Network operators have switches whose ports are SFP cages, but much of their equipment still hangs on copper cable. They need a pluggable module that turns one cage into a 10/100/1000 Mbit/s RJ45 port. A technician fits and removes it from the front aisle, with the switch running, one hand free and no tools. The cable is unplugged first. Ports stand side by side and in rows, so little room is left around each one.

The module must fit any cage and host connector to the SFP agreement (INF-8074) and take any unshielded plug to IEC 60603-7. It works indoors, in the host's cooling air. Factory cost, complete and tested, should stay under 9 US dollars.

| Item | Target or limit |
|---|---|
| Volume | 200,000 a year |
| Body in cage | 13.55 x 8.55 mm, ±0.15; 47.5 mm from stop to rear |
| Cage inside | 14 x 8.95 mm |
| Latch post for the cage's tongue | 2.65 x 2.6 x 0.65 mm, face 2.5 mm behind the stop |
| Card edge | 9.2 x 1.0 mm, 2.25 mm from the latch side, 3.2 mm inside the rear |
| Jack opening | 11.9 x 6.8 mm, +0.2/0; 8 contacts at 1.02 mm |
| Ahead of the cage, ready for use | at most 25 long, 15 wide, 15.5 mm high |
| Mass | at most 30 g |
| Held when latched | 90 N |
| Finger force to release | at most 15 N |
| Pull on the grip | 30 N, also if caught at one side |
| Supply | 3.3 V, at most 1.5 W |
| Case temperature | 0 to 70 °C |
| Cable-side isolation | 1500 V |
| Plug cycles | 750 |
| Link | 100 m of unshielded cable |
| Emissions | EN 55032 class A |

**Design reasoning**

**What the two standards leave free**

The cage fixes the body, the latch post and the card edge. The plug fixes the jack. A plug is 6.6 mm high and needs sprung contacts above it and a latch step below, so it can't go inside a body 8.55 mm high. The jack must sit in a nose ahead of the cage.

I measure x from the jack's face towards the card edge, and z upwards with the latch side (the belly) at 11.5 mm. The cage stop is at x = 17 and the rear at 64.5.

Four loads matter:
- 90 N on the latch post.
- 30 N on the grip.
- The push that lifts the cage's tongue, for which I allow 9 N along the module.
- 1 W of heat from the Ethernet chip.

**Releasing a tongue more than 20 mm behind the finger**

The tongue must rise more than the post's 0.65 mm. The finger can only reach the front, and the plug fills most of that.

| Option | Result |
|---|---|
| Pull tab on a sliding wedge | The nose uses 17 of the 25 mm allowed. The remaining 8 mm is too short for a finger hold. |
| Hinged handle whose own arm lifts the tongue | From a front pivot the arm is about 21 mm long. A 0.9 mm lift takes only 2.4° of turn, so opening the handle fully would throw the arm far out of the nose. |
| Hinged handle driving a sliding wedge | Chosen. The handle frames the jack when shut and becomes the grip when open. |

The handle, or bail, turns 100° about an axle at x = -1.8, z = 12.1. A drive pin 2 mm from the axle starts at 135° and ends at 35°, so the slider moves 2 × (cos 35° + cos 45°) = 3.05 mm.

The slider's wedge has a flat top 0.9 mm above the belly, 0.25 mm more than the post. Shut, its ramp reaches belly level 0.5 mm behind the stop, so the tongue can drop. Open, the flat ends 0.5 mm short of the post's face. The ramp is 30°. With friction of 0.3 on ramp and floor, a 45° ramp would need about 1.6 times the push.

The finger pulls about 10.2 mm from the axle, so the slider costs it 9 × 2 / 10.2 = 1.8 N. There is no return spring, because closing the bail draws the slider back. That saves a piece, but a module pushed in with its bail open won't latch until the bail is shut, and a cable fitted first would block that. The buyer has still to be asked about this; if it won't do, the slider needs a return spring.

**Fitting the jack into 15 x 15.5 mm**

A complete bought jack brings its own plastic walls. With 0.8 mm of plastic and 0.7 mm of metal on each side, the 11.9 mm opening grows to 14.9 mm. That leaves 0.1 mm of the allowed width for play and tolerances. Instead, the shell itself forms the jack's walls, floor and latch catches, and a moulded insert carries the contacts and forms the roof. The nose is then 13.55 mm wide.

The contacts lie on the belly side, because the board's top face, at z = 9.25, lies almost level with the jack's roof. The other way up, their tails would have to cross the height of the plug.

Each contact is a hairpin 0.7 mm wide that narrows to 0.42 mm where it enters the plug. The tails stand in two staggered rows, which leaves 1.0 mm between neighbouring holes; a single row would leave 0.37 mm.

**A shell that is also frame, shield and heat path**

| Shell | Result |
|---|---|
| Bent sheet | Cheap, but the jack, post and hinge ears would be extra pieces to join. |
| Machined aluminium | Makes the shape, but cutting a deep jack and thin walls 200,000 times a year doesn't suit a 9 dollar module. |
| Die-cast zinc | Chosen. It casts the jack, post and ears in one shot, with side walls of 0.7 to 0.8 mm. |

Zinc is heavy. Each extra 0.1 mm around the body costs about 44 × 47.5 × 0.1 × 0.0067 = 1.4 g, so the walls stay thin.

The triangular post has a root of 3.4 mm². At 90 N the mean shear is 26 MPa, low for zinc. The block under it runs into the belly wall, which backs it.

The cover hooks behind the nose and closes with one M1.6 screw. Its pillar stops 0.1 mm short of the base's boss, so two horns clamp the board instead. A second screw would add a tapped hole and a driving step.

Both side walls have a window for a bowed spring. It stands 0.35 mm proud and touches the cage, 0.22 mm away.

**Getting 1 W out of the chip**

The chip faces the cover. A 7 x 7 mm pad, 2 mm thick, is squeezed to 1.6 mm against a pedestal. At 3 W/mK it adds 1 × 0.0016 / (3 × 0.000049) = 11 K. A thinner pad would run cooler, but silicone wants 10 to 25% squeeze. On 2 mm that accepts 0.3 mm of height error; on 1 mm, only half that.

**Keeping the cable side away from the metal**

Bought magnetics isolate the cable to 1500 V. They sit 0.65 mm off centre, which leaves about 1.8 mm from the cable-side leads to the cover's rib. On the board's other face, an apron on the insert covers the cable side as far as x = 24. The cable-side leads run on to about x = 31, where 1.55 mm of air parts the board from the belly wall.

**Pieces and processes**

| Piece | Material | Process and what it asks |
|---|---|---|
| Base | zinc, nickel plated | Die casting; one slide for the jack, one for each side; 0.6° draft, but 0.3° on the jack's slide; one tapped hole |
| Cover | zinc, nickel plated | Die casting in an open-and-shut die, so no undercuts |
| Bail | zinc, gold flash over nickel | Four-slide die casting; bore gauged at the axle's press seat |
| Slider | zinc, nickel plated | Die casting; a small slide each side for the keel |
| Axle | stainless 304 | Cold heading, rolled knurl |
| Ground springs (2) | stainless 301 | Progressive die |
| Jack insert | PA6 V0 | Injection moulding; a front slide forms the grooves |
| Contacts (4 short, 4 long) | phosphor bronze, gold over nickel | Progressive die; inside radii of two thicknesses |
| Board | FR4, 1.0 mm | Six layers, routed |
| Thermal pad | filled silicone | Steel-rule die |

Bought: a 1000BASE-T chip in a 7 x 7 mm package, the magnetics and the M1.6 x 4 screw. The board's small parts, such as the identity memory, crystal and regulator, are bought too and are not drawn here. PA6 melts near 220 °C, so the contact tails are soldered locally after the board's reflow.

**Closing it up in order**

1. Reflow the chip and magnetics. Press the contacts into the insert from the front, set it on the board and solder the tails.
2. Drop the slider's keel through its keyhole, which lies 3.8 mm behind the shut position and so beyond the stroke. Draw the slider forward.
3. Bring in the bail with its pin in the slider's claw, and press in the axle.
4. Tilt the board into the base and slide the insert forward into the nose.
5. Seat the ground springs and stick the pad on the cover.
6. Hook the cover in, swing it shut and drive the screw.

**Check against the brief**

| Target | Verdict |
|---|---|
| Volume | Met in the choice of processes: every made piece is cast, moulded, headed, stamped, die-cut or made in panels |
| Body and cage | Met: 13.55 x 8.55 mm, 47.5 mm to the rear; inside the cage only the sprung bows exceed the body's width |
| Latch post | Met: 2.65 x 2.6 x 0.65 mm, 2.5 mm behind the stop |
| Card edge | Met: 9.2 x 1.0 mm, at the given position |
| Jack | To be tested: nominally 11.95 x 6.85 mm at the plug stop and 12.04 x 6.9 mm at the mouth, without the roof's lead-in. That leaves 0.05 mm at the stop and 0.06 mm at the mouth for casting tolerance and plating, so castings must be gauged. With 0.6° draft from 11.9 mm at the stop, it would be nothing and 0.02 mm. Trial castings must show that they come off the 0.3° slide cleanly. The 8 contacts stand at 1.02 mm |
| Room ahead of the cage | Met with the bail shut: 21.3 long, 14.25 wide, 14.0 mm high |
| Mass | Met: 24 g |
| 90 N latched | Met by calculation for a pull on the shell, 26 MPa in the post; the bail can't carry this load. Pull test to follow |
| Release force | To be tested: about 11 N estimated at the detent, 1.8 N for the slider |
| Swap in a running switch | One hand and no tools: the bail both releases and pulls. Hot plugging isn't shown: the card edge's staggered contacts and the inrush limit must be laid out, then tested |
| 30 N on the grip | Met by calculation at room temperature only, also at one side: one leg is estimated to yield from about 37 N and its foot from about 40 N, with local yielding at edges before that. At 70 °C zinc keeps about 0.8 of its strength, and 37 × 0.8 = 30 N leaves no margin. Legs and feet must be thickened, and the bumps' overlap cut to keep the detent light. Pull test to follow |
| Power | To be tested: 1.2 W at 3.3 V expected |
| 70 °C case | To be tested: the chip's face runs about 11 K above the cover |
| 1500 V | To be tested |
| 750 cycles | To be tested; gold on the contacts serves it |
| 100 m link | To be tested; the jack has no crosstalk compensation |
| Emissions | To be tested |
| Cost | Not shown: pieces, assembly and test must be costed against the 9 dollars before release; the cast shell, single screw, missing return spring and jack formed in the shell serve it |

The bail is the weak spot. Flush with the nose, its legs would be 0.8 mm thick, and one alone would yield from about 19 N. So they stand 0.35 mm out on each side, which the 15 mm allowed takes, and are 1.15 mm thick. Strength grows with the square of the thickness, less 5% for a longer arm: 19 × (1.15 / 0.8)² × 0.95 = 37 N. The detent stiffens with the cube, from 3.7 N to 3.7 × (1.15 / 0.8)³ = 11 N, which stays within the 15 N at the nominal size. Its bumps overlap the lips by 0.08 mm, and 0.03 mm more would bring at least 11 × 0.11 / 0.08 = 15 N, so bumps and lips must be gauged.

The feet reach down to the nose's underside and are 1.4 mm deep. With 30 N at its tip, 2.8 mm from the leg, a foot sees 6 × 30 × 2.8 / (1.55 × 1.4²) = 166 MPa, and zinc yields near 220 MPa at room temperature. At 1.1 mm deep it would see 269 MPa.

A sideways pinch may bend the legs from about 25 N, so the thicker legs must be sized for a firm grip as well. A fitted plug also blocks the bail, so the cable must always come out first.

design.py (build123d, millimetres) builds the pieces and their assembly, and ends with product, the parts list, where each made piece names the folder of its shop programs. Its other words: bodies: what moves as one, the first standing still; joins: how the copies of a body hold; joints: a tree, each at 0 in the pose drawn; holds_by: the pair that keeps a setting, or hand, or load; flexible: thin and springy; stops: copies that meet at the end of a range; loops: pins that close a linkage; order: each copy with the way it comes from, and how far; show: about six seconds of the product at work; stands: false if it is held, hung or bolted down; mounted: what a wall, door or bench holds; along: threaded on before the wire is fixed; part_of: the larger machine; yearly: how many are made in a year; spec: the ratings, loads, sizes and flows of such a product; turn: leaves its place by turning; tools: tool points with their payload; tolerances: datums, sizes and fits that matter, by piece.

FILE: design.py
"""RJ45 copper SFP transceiver, belly up. x runs from the jack's face to the card edge."""

from math import cos, radians, sin, tan

from build123d import *


ADD, CUT = Mode.ADD, Mode.SUBTRACT
SIDES = (-1, 1)
DRAFT = 0.6
LEAN = tan(radians(DRAFT))
GAP, PLAY = 0.05, 0.1

# Body, stop, connector bay and latch post, to the SFP agreement (INF-8074)
HALF = 13.55 / 2
BELLY = 11.5
LABEL = BELLY - 8.55
STOP_X, STOP_HALF = 17, 3.4
REAR = STOP_X + 47.5
BAY_X, BAY_HALF = REAR - 10.4, 11.9 / 2
POST_X, POST_L, POST_HALF, POST_H, POST_FLAT = STOP_X + 2.5, 2.65, 2.6 / 2, 0.65, 1.5

# Shell
NOSE_L, NOSE_Z, NOSE_H = 15, 1, 14
GUARD_X, GUARD_Z, GUARD_FOOT = 60, 9.5, REAR - 0.1
KNEE_X, KNEE_SLOPE = 61, 0.4
NICK_X, NICK_Y, NICK_DEEP = BAY_X - 1.1, 5.2, 0.4
INNER = BAY_HALF + (BELLY - LABEL) * LEAN
WALL, FILLET = 0.7, 0.3
CEILING, THROAT_Z = BELLY - WALL, LABEL + WALL
BULKHEAD_X = BAY_X - 0.9
LEDGE_X, LEDGE_Y = (21, 44.5), 5.2

# RJ45 jack, to IEC 60603-7: the plug's latch passes over two catches, 1.5 under the floor
JACK_HALF, JACK_H, JACK_Z, JACK_L = 11.95 / 2, 6.85, 2.45, 8.6
JACK_DRAFT = 0.3  # 0.6 would use up the opening's tolerance
JACK_LEAN = tan(radians(JACK_DRAFT))
JACK_ROOF = JACK_Z + JACK_H
SILL = JACK_Z - JACK_L * JACK_LEAN
LATCH_HALF, CATCH_HALF, CATCH_L, CATCH_TOP = 6.3 / 2, 4.06 / 2, 2.4, JACK_Z - 1.5
CATCH_SIDE, CATCH_LEAD = 4.1, 0.45
LATCH_L = 10.9
SLOT_HALF = LATCH_HALF + LATCH_L * JACK_LEAN
LIP_L, LIP_T, LIP_Y = 1.75, 0.65, JACK_HALF - PLAY

# Cover
COVER_X, COVER_END, COVER_T = 18, 63.3, 1
SEAM = LABEL + COVER_T
WINDOW_X, WINDOW_L, WINDOW_Z, WINDOW_TOP, TAB_FLARE = 25.4, 6.2, 6, 8.3, 1.05
HOOK_L, HOOK_HALF = 1.1, 5.82
RIB_HALF, RIB_Y, RIB_LEAD, LAP_H = 4.5, 5.85, 0.35, 1.2
SCREW_X, SCREW_D, SCREW_L, THREAD_L = BULKHEAD_X - 2, 1.6, 4, 3.8
BOSS_D, BOSS_Z, BOSS_LEAD, SHOULDER_D = 3.3, 6.2, 0.25, 4.6
PILLAR_D, PILLAR_BORE, PILLAR_HOLE, SCREW_Z = 4.9, 3.6, 1.8, 5.4
HORN_HALF, HORN_Y = 1.1, (1.8, 2.5)

SPRING_T, SPRING_W, SPRING_Y = 0.07, 2.1, RIB_Y - 0.04
BOW_R, BOW_ANGLE, BOW_FLANK = 3.7, 36, 0.7
SPRING_FOOT, SPRING_R, TAG_L, TAG_H = 1, 0.6, 0.7, 0.7
SPRING_RUNS = [SPRING_FOOT, (BOW_ANGLE, SPRING_R), BOW_FLANK, (-2 * BOW_ANGLE, BOW_R), BOW_FLANK, (BOW_ANGLE, SPRING_R), SPRING_FOOT]
SPRING_HALF = SPRING_FOOT + (SPRING_R + BOW_R + SPRING_T) * sin(radians(BOW_ANGLE)) + BOW_FLANK * cos(radians(BOW_ANGLE))

# Bail, on a steel axle in the two ears
PIVOT_X, PIVOT_Z, SWING = -1.8, 12.1, 100
EAR_Z, EARS = 11.9, ((-HALF, -5.45), (3.55, 5.2))
EYE_R, EYES = 1.3, ((-6.25, EARS[0][1]), (4.55, EARS[1][1]))
AXLE_D, AXLE_L, KNURL_D, KNURL_L, BORE_D, EYE_BORE = 1.2, 13, 1.35, 1.4, 1.25, 1.3
AXLE = [(0, 0), (AXLE_D / 2 - PLAY, 0), (AXLE_D / 2, PLAY), (AXLE_D / 2, AXLE_L - KNURL_L - PLAY), (KNURL_D / 2, AXLE_L - KNURL_L), (KNURL_D / 2, AXLE_L), (0, AXLE_L)]
KNUCKLE_R, KNUCKLES = 1.7, ((EARS[0][1] + PLAY, -3.95), (EARS[1][1] + PLAY, HALF))
CRANK_R, CRANK_Y, WEB_X, WEB_Y = 1.6, (0.8, 2.1), -2.4, -0.45
THROW, DRIVE_D, DRIVE_END, DRIVE_ANGLE = 2, 1, -1.3, 135
DRIVE_X, DRIVE_Z = PIVOT_X + THROW * cos(radians(DRIVE_ANGLE)), PIVOT_Z + THROW * sin(radians(DRIVE_ANGLE))
STROKE = PIVOT_X + THROW * cos(radians(DRIVE_ANGLE - SWING)) - DRIVE_X
BAIL_FRONT, LAND_X, BAR_TOP, BAR_UNDER, SCOOP_Z, ROOT_Z = -3.6, -2.9, 10.8, 10.1, 10.6, 10.5
LEG_Y, LEG_T, WAIST_X, WAIST_Z, WAIST_R = JACK_HALF, 1.15, -2.7, 3.5, 1.05
FOOT_X, FOOT_Z, FOOT_TOP = (-3.4, -1.85), NOSE_Z, 2.4
BUMP_X, BUMP_R, BUMP_H = -0.8, 0.7, 0.18
BUMP_Y = LEG_Y - BUMP_H + BUMP_R

# Slider. Shut, its ramp lies under the cage's tongue; open, it lifts the tongue 0.9, over the post of 0.65
CHANNEL_HALF, SLIDER_HALF = 2.75, 2.65
RECESS_Z, RECESS_END = 10.85, 21.8
CHANNEL_Z, STEP_X = 12.95, 12.4
STEP_FOOT = STEP_X + CHANNEL_Z - RECESS_Z
SLIDER_L, WEDGE_Z, TIP_Z = 14, BELLY + 0.9, BELLY - 0.2
RAMP_X, RAMP = STOP_X + 0.5, tan(radians(30))
WEDGE_X, TIP_X = (RAMP_X - (z - BELLY) / RAMP for z in (WEDGE_Z, TIP_Z))
ARM_Y, ARM_T, ARM_KNEE, HOOD_X, HOOD_Y = -1.4, 0.6, -2.5, -1.3, 1
CLAW_T, CLAW_Y, LUG_TOP = 0.55, WEB_Y - PLAY, 13.5
KEEL_X, KEEL_HALF, WING_HALF, WING_T, ENTRY = (7.2, 8.7), 1, 1.7, 0.5, 3.8
WING_Z = CHANNEL_Z - WALL - 2 * PLAY
KEYHOLE_X = KEEL_X[0] + ENTRY - GAP, KEEL_X[1] + ENTRY + GAP

# Board, with the card edge of the SFP agreement
BOARD_T, BOARD_Z = 1, BELLY - 2.25
BOARD_LOW = BOARD_Z - BOARD_T
CARD_X, CARD_HALF = REAR - 3.2, 9.2 / 2
BOARD_X, BOARD_HALF, BOARD_R, BOARD_HOLE = (10, BAY_X + 0.5), 5.7, 0.5, 3.4
PHY_X, PHY_W, PHY_H = 40, 7, 0.9
MAGNETICS_X, MAGNETICS, LEAD_PITCH, LEAD_Y = 25.8, (13.2, 6.4, 3), 1, 4
MAGNETICS_Y = 0.65
PAD_T, PAD_R, PAD_SQUEEZE = 2, 0.5, 0.4

# Contacts: a wide hairpin clears the plug's body, and the narrow leg dips into its slots. A blade lifts it by 0.45 to 0.85, at 0.8 to 1.4 N
CONTACT_PITCH, CONTACT_W, CONTACT_T, CONTACT_R = 1.02, 0.42, 0.35, 0.7
HAIRPIN_X, HAIRPIN_Z, HAIRPIN_W, TAPER_X = 3.6, 10.25, 0.7, (4.3, 5.2)
BACK_SLOPE, KNEE_L, KNEE_ANGLE, LEG_L = 5, 1.2, 26, 4.4
TAIL_X, TAIL_Z, TAIL_W, TAIL_POINT, TAIL_HOLE = (10.8, 12.1), 7.8, 0.3, 0.1, 0.65
BARB_X, BARB_W = (8.7, 9.5), 0.72
TAILS = [(TAIL_X[i % 2], (i - 3.5) * CONTACT_PITCH) for i in range(8)]

# Their insert; its comb stands back from the nose's step, which stops the plug
INSERT_X, INSERT_HALF, INSERT_TOP, INSERT_LEAD = (0.3, 10.5, 12.95), 4.4, (11.8, 11.15), 0.35
FLANGE_HALF, SEAT_LOW, APRON_X, APRON_Y = 5.75, 10.1, 24, (-4.9, 2.4)
COMB_X, GROOVE_W, POCKET_X = (JACK_L + 0.25, 9.8), CONTACT_W + PLAY, TAPER_X[1] + 0.8
REST_Z = HAIRPIN_Z - 2 * CONTACT_R - CONTACT_T + CONTACT_R * cos(radians(KNEE_ANGLE)) - LEG_L * sin(radians(KNEE_ANGLE))
COMB_Z = REST_Z - WALL
PEG_X, PEG_Y, PEG_Z, PEG_HOLE = 14.6, 4.2, TAIL_Z - 0.4, 1.2


def both(half):
    return -half, half


def block(x, y, z, mode=ADD):
    """A box between two x, two y and two z."""
    with Locations((min(x), min(y), min(z))):
        Box(*(abs(b - a) for a, b in (x, y, z)), align=Align.MIN, mode=mode)


def upward(x, y, z, mode=ADD):
    """A box that narrows by the draft as it rises."""
    with BuildSketch(Plane.XY.offset(z[0])) as foot, Locations((min(x), min(y))):
        Rectangle(abs(x[1] - x[0]), abs(y[1] - y[0]), align=Align.MIN)
    extrude(foot.sketch, z[1] - z[0], taper=DRAFT, mode=mode)


def across(points, y, mode=ADD):
    """An outline in x and z, from one y to the other."""
    with BuildSketch(Plane.XZ.offset(-max(y))) as outline:
        Polygon(*points, align=None)
    extrude(outline.sketch, abs(y[1] - y[0]), dir=(0, -1, 0), mode=mode)


def rod(x, z, d, y, mode=ADD):
    """A cylinder along y."""
    with Locations((x, sum(y) / 2, z)):
        Cylinder(d / 2, abs(y[1] - y[0]), rotation=(90, 0, 0), mode=mode)


def stud(x, y, d, z, mode=ADD, draft=0):
    """A cylinder from one z to the other, d across at the first."""
    with BuildSketch(Plane.XY.offset(z[0])) as foot, Locations((x, y)):
        Circle(d / 2)
    extrude(foot.sketch, z[1] - z[0], taper=draft, mode=mode)


def strip(at, heading, runs, t, width):
    """A bent strip, swept along its middle line in x and z."""
    with BuildLine() as middle:
        for run in runs:
            way = Vector(1, 0).rotate(Axis.Z, heading)
            if isinstance(run, tuple):
                angle, radius = run
                at = JernArc(at, way, radius + t / 2, angle) @ 1
                heading += angle
            else:
                at = Line(at, at + way * run) @ 1
    path = Plane.XZ * middle.wire()
    with BuildPart() as bent:
        with BuildSketch(Plane(path @ 0, x_dir=(0, 1, 0), z_dir=path % 0)):
            Rectangle(width, t)
        sweep(path=path)
    return bent.part


def knee(x):
    """Height of the label face where it slopes toward the rear."""
    return LABEL + (x - KNEE_X) * KNEE_SLOPE


def tab_outline(gap):
    half = WINDOW_L / 2 - gap
    return [(WINDOW_X - half - TAB_FLARE, SEAM), (WINDOW_X + half + TAB_FLARE, SEAM), (WINDOW_X + half, WINDOW_Z), (WINDOW_X - half, WINDOW_Z)]


def contact_runs(tail_x):
    """Tail, heel, back, hairpin, knee and leg."""
    back = tail_x - CONTACT_T / 2 - CONTACT_R - HAIRPIN_X
    return [HAIRPIN_Z - back * tan(radians(BACK_SLOPE)) - TAIL_Z, (90 - BACK_SLOPE, CONTACT_R), back / cos(radians(BACK_SLOPE)),
            (180 + BACK_SLOPE, CONTACT_R), KNEE_L, (-KNEE_ANGLE, CONTACT_R), LEG_L]


def nose_room():
    """The hollow of the nose, which widens toward the jack's mouth."""
    rooms = [  # half width, floor and roof; the x at which these hold; depth
        (JACK_HALF, JACK_Z, JACK_ROOF, JACK_L, JACK_L),  # the plug
        (LATCH_HALF, CATCH_TOP, COMB_Z, LATCH_L, LATCH_L),  # its latch
        (JACK_HALF - (COVER_X - JACK_L) * JACK_LEAN, THROAT_Z, SEAT_LOW, COVER_X, COVER_X + 0.2),  # way in for the insert
        (INSERT_HALF + GAP - (INSERT_X[1] - JACK_L) * JACK_LEAN, COMB_Z, INSERT_TOP[0] + GAP, INSERT_X[1], INSERT_X[1]),  # the insert
        (INSERT_HALF + GAP, COMB_Z, INSERT_TOP[1] + PLAY, JACK_L, INSERT_X[2] + GAP),
        (WING_HALF + PLAY, COMB_Z, WING_Z + PLAY + GAP, KEYHOLE_X[1], KEYHOLE_X[1]),  # the slider's wings
    ]
    with BuildPart() as room:
        for half, floor, roof, at, depth in rooms:
            with BuildSketch(Plane.YZ), Locations((0, (floor + roof) / 2)):
                Rectangle(2 * (half + at * JACK_LEAN), roof - floor + 2 * at * JACK_LEAN)
            extrude(amount=depth, taper=JACK_DRAFT)
    return room.part


def bay_room():
    """The open end of the belly, where the host's connector enters."""
    with BuildPart() as room:
        upward((BAY_X - (CEILING - LABEL) * LEAN, REAR + 1), both(INNER), (LABEL, BELLY))
    return room.part


def make_base():
    hollow, bay = nose_room(), bay_room()
    with BuildPart() as base:
        across([(0, NOSE_Z), (NOSE_L, NOSE_Z), (NOSE_L, LABEL), (COVER_X, LABEL), (COVER_X, SEAM), (KNEE_X, SEAM),
                (COVER_END, knee(COVER_END) + COVER_T), (COVER_END, knee(COVER_END)), (GUARD_FOOT, knee(GUARD_FOOT)),
                (REAR, GUARD_Z), (GUARD_X, BELLY), (0, BELLY)], both(HALF))
        # The nose's cheeks end in the two points that stop on the cage
        with BuildSketch(Plane.XY.offset(BELLY)):
            Polygon((0, -HALF), (NOSE_L, -HALF), (STOP_X, -STOP_HALF), (STOP_X, STOP_HALF), (NOSE_L, HALF), (0, HALF), align=None)
        extrude(amount=NOSE_H - BELLY)

        # Board room with its screw boss, whose shoulder the board is clamped on; bulkhead and ledges
        upward((COVER_X, REAR + 1), both(INNER), (LABEL, CEILING), CUT)
        stud(SCREW_X, 0, SHOULDER_D, (CEILING, BOARD_Z), draft=DRAFT)
        fillet(base.edges().filter_by_position(Axis.Z, CEILING - GAP, CEILING + GAP).filter_by_position(Axis.X, COVER_X + 1, BAY_X), FILLET)
        stud(SCREW_X, 0, BOSS_D, (BOARD_Z, BOSS_Z), draft=DRAFT)
        chamfer(base.edges(Select.LAST).sort_by(Axis.Z)[0], BOSS_LEAD)
        stud(SCREW_X, 0, SCREW_D, (BOSS_Z, BOSS_Z + THREAD_L), CUT)
        block((BULKHEAD_X, BAY_X), both(INNER), (BOARD_Z + PLAY, CEILING))
        block((COVER_X, RECESS_END + WALL), both(CHANNEL_HALF + WALL), (SEAT_LOW, CEILING))
        for s in SIDES:
            block(LEDGE_X, (s * LEDGE_Y, s * INNER), (BOARD_Z, CEILING))

        # Connector bay with a nick in each corner; notches for the cover's tabs, and the springs' windows
        add(bay, mode=CUT)
        for s in SIDES:
            block((NICK_X, BAY_X + 0.1), (s * NICK_Y, s * BAY_HALF), (BELLY - NICK_DEEP, BELLY), CUT)
            across(tab_outline(0), (s * BAY_HALF, s * HALF), CUT)
            block((WINDOW_X - WINDOW_L / 2, WINDOW_X + WINDOW_L / 2), (s * BAY_HALF, s * HALF), (WINDOW_Z, WINDOW_TOP), CUT)

        # Jack with its two catches, and two lips with the dimples that hold the bail shut
        for s in SIDES:
            block((0, CATCH_L), (s * CATCH_HALF, s * CATCH_SIDE), (0, NOSE_Z))
            block((-LIP_L, 0), (s * SLOT_HALF, s * LIP_Y), (SILL - LIP_T, SILL))
            stud(BUMP_X, s * BUMP_Y, 2 * BUMP_R + PLAY, (SILL - LIP_T, SILL), CUT)
        add(hollow, mode=CUT)
        across([(0, CATCH_TOP), (0, CATCH_TOP - CATCH_LEAD), (CATCH_LEAD, CATCH_TOP)], both(LATCH_HALF), CUT)

        # Slider channel, forked round the latch post, whose point is a lead-in for the cage's tongue
        across([(0, CHANNEL_Z), (STEP_X - PLAY, CHANNEL_Z), (STEP_FOOT - PLAY, RECESS_Z), (STOP_X, RECESS_Z), (STOP_X, NOSE_H), (0, NOSE_H)], both(CHANNEL_HALF), CUT)
        with BuildSketch(Plane.XY.offset(RECESS_Z)) as recess:
            with Locations((STOP_X, 0)):
                Rectangle(RECESS_END - STOP_X, 2 * CHANNEL_HALF, align=(Align.MIN, Align.CENTER))
            with Locations((POST_X, 0)):
                Rectangle(POST_L, 2 * POST_HALF, align=(Align.MIN, Align.CENTER), mode=CUT)
            fillet(recess.vertices().group_by(Axis.X)[-1], FILLET)
        extrude(amount=NOSE_H - RECESS_Z, mode=CUT)
        with BuildSketch(Plane.XY.offset(BELLY)):
            Polygon((POST_X, POST_HALF), (POST_X, -POST_HALF), (POST_X + POST_L, 0), align=None)
        extrude(amount=POST_H)
        across([(POST_X + POST_FLAT, BELLY + POST_H), (POST_X + POST_L, BELLY), (POST_X + POST_L, BELLY + POST_H)], both(POST_HALF), CUT)
        # Keyhole for the slider's keel, and a notch for the crank
        block((KEEL_X[0] - GAP, KEYHOLE_X[0]), both(KEEL_HALF + PLAY), (WING_Z, CHANNEL_Z), CUT)
        block(KEYHOLE_X, both(WING_HALF + PLAY), (WING_Z, CHANNEL_Z), CUT)
        block((0, DRIVE_X + STROKE + DRIVE_D / 2 + 2 * PLAY), (DRIVE_END - 2 * PLAY, HOOD_Y), (INSERT_TOP[0], CHANNEL_Z), CUT)

        # The ears: the open bail's cross bar lies flat on their sloping ends. Under each an eye closes the axle's bore
        end, slope = PIVOT_X - EYE_R, tan(radians(SWING - 90))
        stop_z = PIVOT_Z + ((PIVOT_Z - BAR_TOP) / sin(radians(SWING)) - EYE_R) / slope
        for ear, eye in zip(EARS, EYES):
            rod(PIVOT_X, PIVOT_Z, 2 * EYE_R, eye)
            block((PIVOT_X, 0), eye, (PIVOT_Z - EYE_R, PIVOT_Z))
            across([(0, EAR_Z), (0, NOSE_H), (end + (NOSE_H - stop_z) * slope, NOSE_H), (end, stop_z), (end, EAR_Z)], ear)
        rod(PIVOT_X, PIVOT_Z, EYE_BORE, (EYES[0][0], HALF), CUT)
    return base.part

def make_cover():
    with BuildPart() as cover:
        for end, half in ((COVER_END - PLAY, HALF), (GUARD_FOOT, BAY_HALF - GAP)):
            across([(COVER_X + PLAY, LABEL), (KNEE_X, LABEL), (end, knee(end)), (end, knee(end) + COVER_T), (KNEE_X, SEAM), (COVER_X + PLAY, SEAM)], both(half))
        # Pedestal for the thermal pad, screw pillar and bulkhead
        half = PHY_W / 2 + 0.2
        upward((PHY_X - half, PHY_X + half), both(half), (SEAM, BOARD_LOW - PHY_H - PAD_T + PAD_SQUEEZE))
        stud(SCREW_X, 0, PILLAR_D, (SEAM, BOSS_Z - PLAY), draft=1)
        inside = cover.faces().filter_by(Plane.XY).filter_by_position(Axis.Z, SEAM - GAP, SEAM + GAP)[0]
        fillet(inside.inner_wires().edges(), FILLET)
        upward((BULKHEAD_X, BAY_X), both(RIB_Y), (SEAM, BOARD_LOW - 3 * PLAY))
        # The hook centres the front end, and its wedge draws it up behind the nose's wall
        tip, root, top = COVER_X - HOOK_L, COVER_X + HOOK_L, THROAT_Z + PLAY + WALL
        across([(tip, THROAT_Z + PLAY), (COVER_X - HOOK_L / 2, THROAT_Z), (root, THROAT_Z), (root, top), (tip, top)], both(HOOK_HALF))
        for s in SIDES:
            across(tab_outline(PLAY), (s * (RIB_Y - 0.25), s * HALF))
            # The pillar stops short of the base's boss, so that its two horns clamp the board
            upward((SCREW_X - HORN_HALF, SCREW_X + HORN_HALF), (s * HORN_Y[0], s * HORN_Y[1]), (SEAM, BOARD_LOW))
            # A lap behind the seam rises to a rib that backs the spring and the board; its chamfer leads in behind the spring's feet
            block((COVER_X + HOOK_L, BAY_X), (s * (RIB_Y - WALL), s * RIB_Y), (SEAM, SEAM + LAP_H))
            upward((WINDOW_X - RIB_HALF, WINDOW_X + RIB_HALF), (s * (RIB_Y - WALL), s * RIB_Y), (SEAM, BOARD_LOW - GAP))
            crest = cover.edges(Select.LAST).filter_by(Axis.X).filter_by_position(Axis.Z, BOARD_LOW - PLAY, BOARD_LOW)
            chamfer(crest.sort_by(Axis.Y)[::s][-1], RIB_LEAD)
        stud(SCREW_X, 0, PILLAR_BORE, (LABEL, SCREW_Z), CUT, draft=2)
        stud(SCREW_X, 0, PILLAR_HOLE, (LABEL, BOSS_Z), CUT)
    return cover.part

def make_bail():
    with BuildPart() as bail:
        with BuildSketch(Plane.XZ):
            with BuildLine():
                Polyline((0, BELLY), (0, FOOT_Z), (FOOT_X[0], FOOT_Z), (FOOT_X[0], FOOT_TOP))
                RadiusArc((FOOT_X[0], FOOT_TOP), (WAIST_X, WAIST_Z), -WAIST_R)
                Polyline((WAIST_X, WAIST_Z), (BAIL_FRONT, BAR_TOP), (LAND_X, BAR_TOP))
                ThreePointArc((LAND_X, BAR_TOP), (PIVOT_X, SCOOP_Z), (0, BELLY))
            make_face()
        extrude(amount=LEG_Y + LEG_T, both=True)
        # The cross bar funnels the plug into the jack; the plug's latch passes between the feet
        across([(BAIL_FRONT, FOOT_TOP), (0, FOOT_TOP), (0, JACK_ROOF + 0.2), (PIVOT_X, JACK_ROOF + 0.15), (BAIL_FRONT, BAR_UNDER)], both(LEG_Y), CUT)
        fillet([e for e in bail.edges(Select.LAST) if e.center().Z > JACK_ROOF and abs(e.center().Y) > JACK_HALF - GAP and e.length < HALF / 2], FILLET)
        block((BAIL_FRONT, 0), both(LATCH_HALF), (0, FOOT_TOP), CUT)
        block((FOOT_X[1], 0), both(LEG_Y), (0, FOOT_TOP), CUT)
        # Room for the ears' eyes
        for near, far in EYES:
            block((PIVOT_X, 0), (near - PLAY, far + PLAY), (PIVOT_Z - EYE_R - PLAY, BELLY), CUT)

        # Two pivot knuckles, and the middle one, whose hub keeps the bail from moving sideways off the far ear
        for r, y in (*((KNUCKLE_R, y) for y in KNUCKLES), (CRANK_R, CRANK_Y), (EYE_R, (CRANK_Y[1], EARS[1][0] - PLAY))):
            rod(PIVOT_X, PIVOT_Z, 2 * r, y)
            block((PIVOT_X - r, PIVOT_X + r), y, (ROOT_Z, PIVOT_Z))
            block((PIVOT_X, 0), y, (ROOT_Z, BELLY))
        # Its web rises to the crank, which carries the drive pin
        with BuildSketch(Plane.XZ.offset(-CRANK_Y[0])):
            with BuildLine():
                Polyline((0, BELLY), (0, ROOT_Z), (WEB_X, ROOT_Z))
                CenterArc((PIVOT_X, PIVOT_Z), CRANK_R, 0, 90)
                CenterArc((DRIVE_X, DRIVE_Z), DRIVE_D / 2, 0, 360)
            make_hull()
        extrude(amount=CRANK_Y[0] - WEB_Y)
        rod(DRIVE_X, DRIVE_Z, DRIVE_D, (DRIVE_END, WEB_Y))
        # The scoop is filled under the crank and its pin
        across([(LAND_X, BAR_TOP), (LAND_X, ROOT_Z), (0, ROOT_Z), (0, BELLY)], (DRIVE_END, CRANK_Y[0]))
        rod(PIVOT_X, PIVOT_Z, BORE_D, both(HALF), CUT)

        # Detent bumps: they lie slack in the lips' dimples, and spread each leg by 0.08 to leave them, at 11 N on the feet
        with BuildSketch(Plane.XY.offset(FOOT_Z)):
            with Locations(*[(BUMP_X, s * BUMP_Y) for s in SIDES]):
                Circle(BUMP_R)
            Rectangle(2 * LIP_L, 2 * LEG_Y, mode=Mode.INTERSECT)
        extrude(amount=FOOT_TOP - FOOT_Z)
    return bail.part


def make_axle():
    with BuildPart() as axle:
        with BuildSketch(Plane.XZ):
            Polygon(*AXLE, align=None)
        revolve(axis=Axis.Z)
    return axle.part


def make_slider():
    slot = DRIVE_X - DRIVE_D / 2 - GAP, DRIVE_X + DRIVE_D / 2 + GAP
    front = slot[0] - CLAW_T
    with BuildPart() as slider:
        # The forked wedge lifts the cage's tongue over the post
        across([(0, CHANNEL_Z), (STEP_X, CHANNEL_Z), (STEP_FOOT, RECESS_Z), (TIP_X, RECESS_Z), (TIP_X, TIP_Z),
                (WEDGE_X, WEDGE_Z), (SLIDER_L, WEDGE_Z), (SLIDER_L, NOSE_H), (0, NOSE_H)], both(SLIDER_HALF))
        block((POST_X - ENTRY - GAP, TIP_X), both(POST_HALF + PLAY), (RECESS_Z, WEDGE_Z), CUT)
        # The drive pin runs between a claw and a lug on the long arm
        across([(front, NOSE_H), (front, NOSE_H - ARM_T), (ARM_KNEE, CHANNEL_Z), (0, CHANNEL_Z), (0, NOSE_H)], (-SLIDER_HALF, ARM_Y))
        for x in (front, slot[1]):
            block((x, x + CLAW_T), (ARM_Y, CLAW_Y), (CHANNEL_Z, NOSE_H))
        block((slot[1], 0), (ARM_Y, CLAW_Y), (CHANNEL_Z, LUG_TOP))
        # The short arm hoods the middle knuckle
        block((HOOD_X, 0), (HOOD_Y, SLIDER_HALF), (CHANNEL_Z, NOSE_H))
        rod(PIVOT_X, PIVOT_Z, 2 * CRANK_R + 0.15, (HOOD_Y, SLIDER_HALF), CUT)
        # The keel's wings run under the channel's floor; they enter beyond the stroke, where the fitted bail can't take them
        block(KEEL_X, both(KEEL_HALF), (WING_Z, CHANNEL_Z))
        block(KEEL_X, both(WING_HALF), (WING_Z - WING_T, WING_Z))
    return slider.part


def make_ground_spring():
    bow = strip(Vector(-SPRING_HALF, SPRING_T / 2), 0, SPRING_RUNS, SPRING_T, SPRING_W)
    with BuildPart() as spring:
        add(bow)
        # A tag on each foot seats between the board's edge and the base's wall
        for s in SIDES:
            block((s * (SPRING_HALF - TAG_L), s * SPRING_HALF), (-SPRING_W / 2 - TAG_H, 0), (0, SPRING_T))
    return spring.part


def make_contact(tail_x=TAIL_X[0]):
    bent = strip(Vector(tail_x, TAIL_Z), 90, contact_runs(tail_x), CONTACT_T, HAIRPIN_W)
    back = Plane((HAIRPIN_X, 0, HAIRPIN_Z)).rotated((0, BACK_SLOPE, 0)).offset(CONTACT_R)
    plan = [(0, HAIRPIN_W / 2), (TAPER_X[0], HAIRPIN_W / 2), (TAPER_X[1], CONTACT_W / 2), (NOSE_L, CONTACT_W / 2)]
    with BuildPart() as contact:
        add(bent)
        with BuildSketch():
            Polygon(*[(x, -y) for x, y in plan], *plan[::-1], align=None)
        extrude(amount=NOSE_H, mode=Mode.INTERSECT)
        # Two barbs bite into the groove's walls; the tail is narrowed and pointed for its hole
        with BuildSketch(back):
            wide, narrow = (x - HAIRPIN_X for x in BARB_X)
            Polygon((narrow, -CONTACT_W / 2), (narrow, CONTACT_W / 2), (wide, BARB_W / 2), (wide, -BARB_W / 2), align=None)
        extrude(amount=CONTACT_T)
        for s in SIDES:
            block((tail_x - CONTACT_T, tail_x + CONTACT_T), (s * TAIL_W / 2, s * CONTACT_W), (TAIL_Z, BOARD_Z + PLAY), CUT)
        chamfer(contact.edges().filter_by(Axis.X).filter_by_position(Axis.Z, TAIL_Z - GAP, TAIL_Z + GAP), TAIL_POINT)
    return contact.part


def make_long_contact():
    return make_contact(TAIL_X[1])


def make_jack_insert():
    front, shoulder, rear = INSERT_X
    roof = HAIRPIN_Z + (CONTACT_R + CONTACT_T) / cos(radians(BACK_SLOPE))
    with BuildPart() as insert:
        across([(front, BOARD_Z), (COMB_X[0], BOARD_Z), (COMB_X[0], COMB_Z), (COMB_X[1], COMB_Z), (COMB_X[1], BOARD_Z), (rear, BOARD_Z),
                (rear, INSERT_TOP[1]), (shoulder, INSERT_TOP[1]), (HAIRPIN_X, INSERT_TOP[0]), (front, INSERT_TOP[0])], both(INSERT_HALF))
        # The flange is the jack's roof, with a lead-in for the plug; it and the apron insulate the cable's side of the board from the shell
        across([(front, BOARD_Z + INSERT_LEAD), (front + INSERT_LEAD, BOARD_Z), (COVER_X, BOARD_Z), (COVER_X, SEAT_LOW - GAP), (front, SEAT_LOW - GAP)], both(FLANGE_HALF))
        across([(front, BOARD_Z + INSERT_LEAD), (front + INSERT_LEAD, BOARD_Z), (front, BOARD_Z)], both(INSERT_HALF), CUT)
        # Ahead of the comb the roof lies a little above the board's face, to give the plug its height
        block((front, COMB_X[0]), both(FLANGE_HALF), (BOARD_Z, JACK_ROOF), CUT)
        block((COVER_X, APRON_X), APRON_Y, (BOARD_Z, SEAT_LOW - GAP))
        # The hairpins flex in one pocket. Each back lies on the bottom of its groove; the free end presses on the bar of the comb
        for end, y, half in ((POCKET_X, 0, TAILS[-1][1] + HAIRPIN_W / 2 + GAP), *((x + CONTACT_T, y, GROOVE_W / 2) for x, y in TAILS)):
            across([(front, REST_Z), (end, REST_Z), (end, roof - (end - HAIRPIN_X) * tan(radians(BACK_SLOPE))), (HAIRPIN_X, roof), (front, roof)], (y - half, y + half), CUT)
        # Pointed pegs enter the board before the tails do
        for s in SIDES:
            stud(PEG_X, s * PEG_Y, PEG_HOLE - PLAY, (BOARD_Z, PEG_Z))
            chamfer(insert.edges(Select.LAST).sort_by(Axis.Z)[0], 0.25)
    return insert.part


def board_outline():
    edge = [(BOARD_X[0], BOARD_HALF), (BOARD_X[1], BOARD_HALF), (BOARD_X[1], CARD_HALF), (CARD_X, CARD_HALF)]
    with BuildSketch() as outline:
        Polygon(*[(x, -y) for x, y in edge], *edge[::-1], align=None)
        fillet(outline.vertices().filter_by_position(Axis.X, 0, BOARD_X[1]), BOARD_R)
    return outline.sketch


def make_board():
    outline = board_outline()
    with BuildPart() as board:
        extrude(outline, BOARD_T)
        for x, y, d in ((SCREW_X, 0, BOARD_HOLE), *((PEG_X, s * PEG_Y, PEG_HOLE) for s in SIDES), *((x, y, TAIL_HOLE) for x, y in TAILS)):
            stud(x, y, d, (0, BOARD_T), CUT)
    return board.part


def make_phy_chip():
    with BuildPart() as chip:
        block(both(PHY_W / 2), both(PHY_W / 2), (0, PHY_H))
    return chip.part


def make_magnetics():
    length, width, height = MAGNETICS
    with BuildPart() as magnetics:
        block(both(length / 2), both(width / 2), (0, height))
        with GridLocations(LEAD_PITCH, 0, 12, 1):
            Box(0.4, 2 * LEAD_Y, 0.25, align=(Align.CENTER, Align.CENTER, Align.MIN))
    return magnetics.part


def make_thermal_pad():
    with BuildPart() as pad:
        with BuildSketch():
            RectangleRounded(PHY_W, PHY_W, PAD_R)
        extrude(amount=PAD_T)
    return pad.part


def make_screw():
    with BuildPart() as screw:
        stud(0, 0, SCREW_D, (0, -SCREW_L))
        stud(0, 0, 2 * SCREW_D, (0, 1.3))
        fillet(screw.edges().sort_by(Axis.Z)[-1], 0.7)
    return screw.part


def hanging(x, z, y=0):
    """Facing the cover."""
    return Location((x, y, z), (180, 0, 0))


if __name__ == "__main__":
    contact, long_contact, spring = make_contact(), make_long_contact(), make_ground_spring()
    assembly = Compound(children=[
        Location() * make_base(),  # Base-1
        Location() * make_cover(),  # Cover-1
        Location() * make_bail(),  # Bail-1
        Location((PIVOT_X, HALF - AXLE_L, PIVOT_Z), (-90, 0, 0)) * make_axle(),  # Axle-1
        Location() * make_slider(),  # Slider-1
        *[Location((WINDOW_X, s * SPRING_Y, (WINDOW_Z + WINDOW_TOP) / 2), (-90, 90 - s * 90, 0)) * spring for s in SIDES],  # Ground spring
        Location() * make_jack_insert(),  # Jack insert-1
        *[Location((0, y, 0)) * contact for _, y in TAILS[0::2]],  # Contact
        *[Location((0, y, 0)) * long_contact for _, y in TAILS[1::2]],  # Long contact
        Location((0, 0, BOARD_LOW)) * make_board(),  # Board-1
        hanging(PHY_X, BOARD_LOW) * make_phy_chip(),  # PHY chip-1
        hanging(MAGNETICS_X, BOARD_LOW, MAGNETICS_Y) * make_magnetics(),  # Magnetics-1
        hanging(PHY_X, BOARD_LOW - PHY_H) * make_thermal_pad(),  # Thermal pad-1
        hanging(SCREW_X, SCREW_Z) * make_screw(),  # Screw-1
    ])

CONTACTS = [f"{name}-{i + 1}" for i in range(len(TAILS) // 2) for name in ("Contact", "Long contact")]
PIVOT = [PIVOT_X, 0, PIVOT_Z]

product = {
    "name": "RJ45 copper SFP transceiver",
    "yearly": 200000,
    "part_of": "network switch",
    "stands": False,
    "mounted": ["Base-1"],  # the host's cage holds it
    "pieces": {
        "Base": {"folder": "base", "material": "zinc", "finish": "nickel"},
        "Cover": {"folder": "cover", "material": "zinc", "finish": "nickel"},
        "Bail": {"folder": "bail", "material": "zinc", "finish": "gold"},
        "Axle": {"folder": "axle", "material": "stainless steel 304", "finish": "stainless steel"},
        "Slider": {"folder": "slider", "material": "zinc", "finish": "nickel"},
        "Ground spring": {"folder": "ground_spring", "material": "stainless spring steel 301", "finish": "stainless steel", "flexible": True},
        "Jack insert": {"folder": "jack_insert", "material": "PA6 V0", "finish": "black plastic"},
        "Contact": {"folder": "contact", "material": "phosphor bronze", "finish": "gold", "flexible": True},  # C5210 in spring temper
        "Long contact": {"folder": "long_contact", "material": "phosphor bronze", "finish": "gold", "flexible": True},
        "Board": {"folder": "board", "material": "FR4", "finish": "green"},
        "Thermal pad": {"folder": "thermal_pad", "material": "silicone", "finish": "grey rubber"},  # soft and ceramic filled, 3 W/mK
        "PHY chip": {"bought": "1000BASE-T PHY chip with SerDes, QFN-48 7 x 7, 1 W", "finish": "black plastic", "grams": 0.13},
        "Magnetics": {"bought": "1000BASE-T magnetics, 4 transformers with chokes, 1500 V isolation, SO-24", "finish": "black plastic", "grams": 0.7},
        "Screw": {"bought": f"ISO7045 M{SCREW_D}x{SCREW_L}", "finish": "stainless steel"},  # with a locking patch
    },
    "bodies": {"shell": ["Base-1"], "bail": ["Bail-1", "Axle-1"], "slider": ["Slider-1"]},
    "joins": [
        ["Axle-1", "Bail-1", "press"],  # by its knurl, in the far knuckle
        *[[c, "Jack insert-1", "press"] for c in CONTACTS],  # by their barbs
        *[[c, "Board-1", "solder"] for c in (*CONTACTS, "PHY chip-1", "Magnetics-1")],
        ["Thermal pad-1", "Cover-1", "glue"],  # its own tack holds it until it is squeezed
    ],
    "joints": [
        {"name": "bail", "type": "hinge", "on": "shell", "moves": "bail", "at": PIVOT, "axis": [0, 1, 0], "range": [0, SWING], "holds_by": ["Bail-1", "Base-1"]},
        {"name": "slider", "type": "slide", "on": "shell", "moves": "slider", "at": [KEEL_X[1], 0, CHANNEL_Z], "axis": [1, 0, 0], "range": [0, STROKE]},
    ],
    "loops": [{"between": ["slider", "bail"], "type": "slot", "at": [DRIVE_X, (DRIVE_END + CLAW_Y) / 2, DRIVE_Z], "axis": [0, 1, 0], "along": [0, 0, 1]}],
    "stops": [{"joint": "bail", "at": angle, "between": ["Bail-1", "Base-1"]} for angle in (0, SWING)],
    "order": [
        {"put": ["Base-1"]},
        {"put": ["Slider-1"], "path": [[ENTRY, 0, 0], [0, 0, 6]]},
        {"put": ["Bail-1"], "path": [[0, 0, -1.3], [-10, 0, 0]]},
        {"put": ["Axle-1"], "from": [0, 1, 0], "travel": AXLE_L + 1},
        {"group": "electronics", "steps": [
            {"put": ["Board-1"]},
            {"put": ["PHY chip-1", "Magnetics-1"], "from": [0, 0, -1], "travel": 5},
            {"group": "jack", "steps": [{"put": ["Jack insert-1"]}, *[{"put": CONTACTS[i::2], "from": [-1, 0, 0], "travel": 13} for i in (0, 1)]]},
            {"put": ["@jack"], "from": [0, 0, 1], "travel": 6}]},
        {"put": ["@electronics"], "turn": {"at": [0, 0, BOARD_Z - BOARD_T / 2], "axis": [0, 1, 0], "angle": 5}, "path": [[0, 0, -0.9], [19, 0, -1.5], [0, 0, -12]]},
        {"put": ["Ground spring-1", "Ground spring-2"], "from": [0, 0, -1], "travel": 8},
        {"group": "lid", "steps": [{"put": ["Cover-1"]}, {"put": ["Thermal pad-1"], "from": [0, 0, 1], "travel": 5}]},
        {"put": ["@lid"], "turn": {"at": [COVER_X, 0, LABEL], "axis": [0, 1, 0], "angle": 14}, "path": [[1.5, 0, -0.4], [0, 0, -10]]},
        {"put": ["Screw-1"], "from": [0, 0, -1], "travel": 8},
    ],
    "tolerances": {"Bail": {"features": [{"at": [PIVOT_X, HALF - KNURL_L / 2, PIVOT_Z], "size": [-0.02, 0.04]}]}},  # the knurl's seat, as plated
    "show": [{"move": {"bail": SWING}, "seconds": 2.5}, {"move": {"bail": SWING}, "seconds": 1}, {"move": {"bail": 0}, "seconds": 2.5}],
    "spec": {
        "mates": [["Base-1", "SFP module"], ["Base-1", "RJ45 jack"]],
        "swap": {"pull": [-1, 0, 0], "grip": "Bail-1", "release": "bail", "tools": False},
        "work": [{"drive": "bail", "by": "finger", "out": "slider", "travel": 3, "newtons": 9}],
        "loads": [{"on": "Base-1", "newtons": 90, "way": [1, 0, 0], "at": [POST_X, 0, BELLY + POST_H / 2]}, {"joint": "bail", "newtons": 30}],
        "size": [69, None, 14], "volts": 3.3, "watts": 1.2, "grams": 24,
    },
}
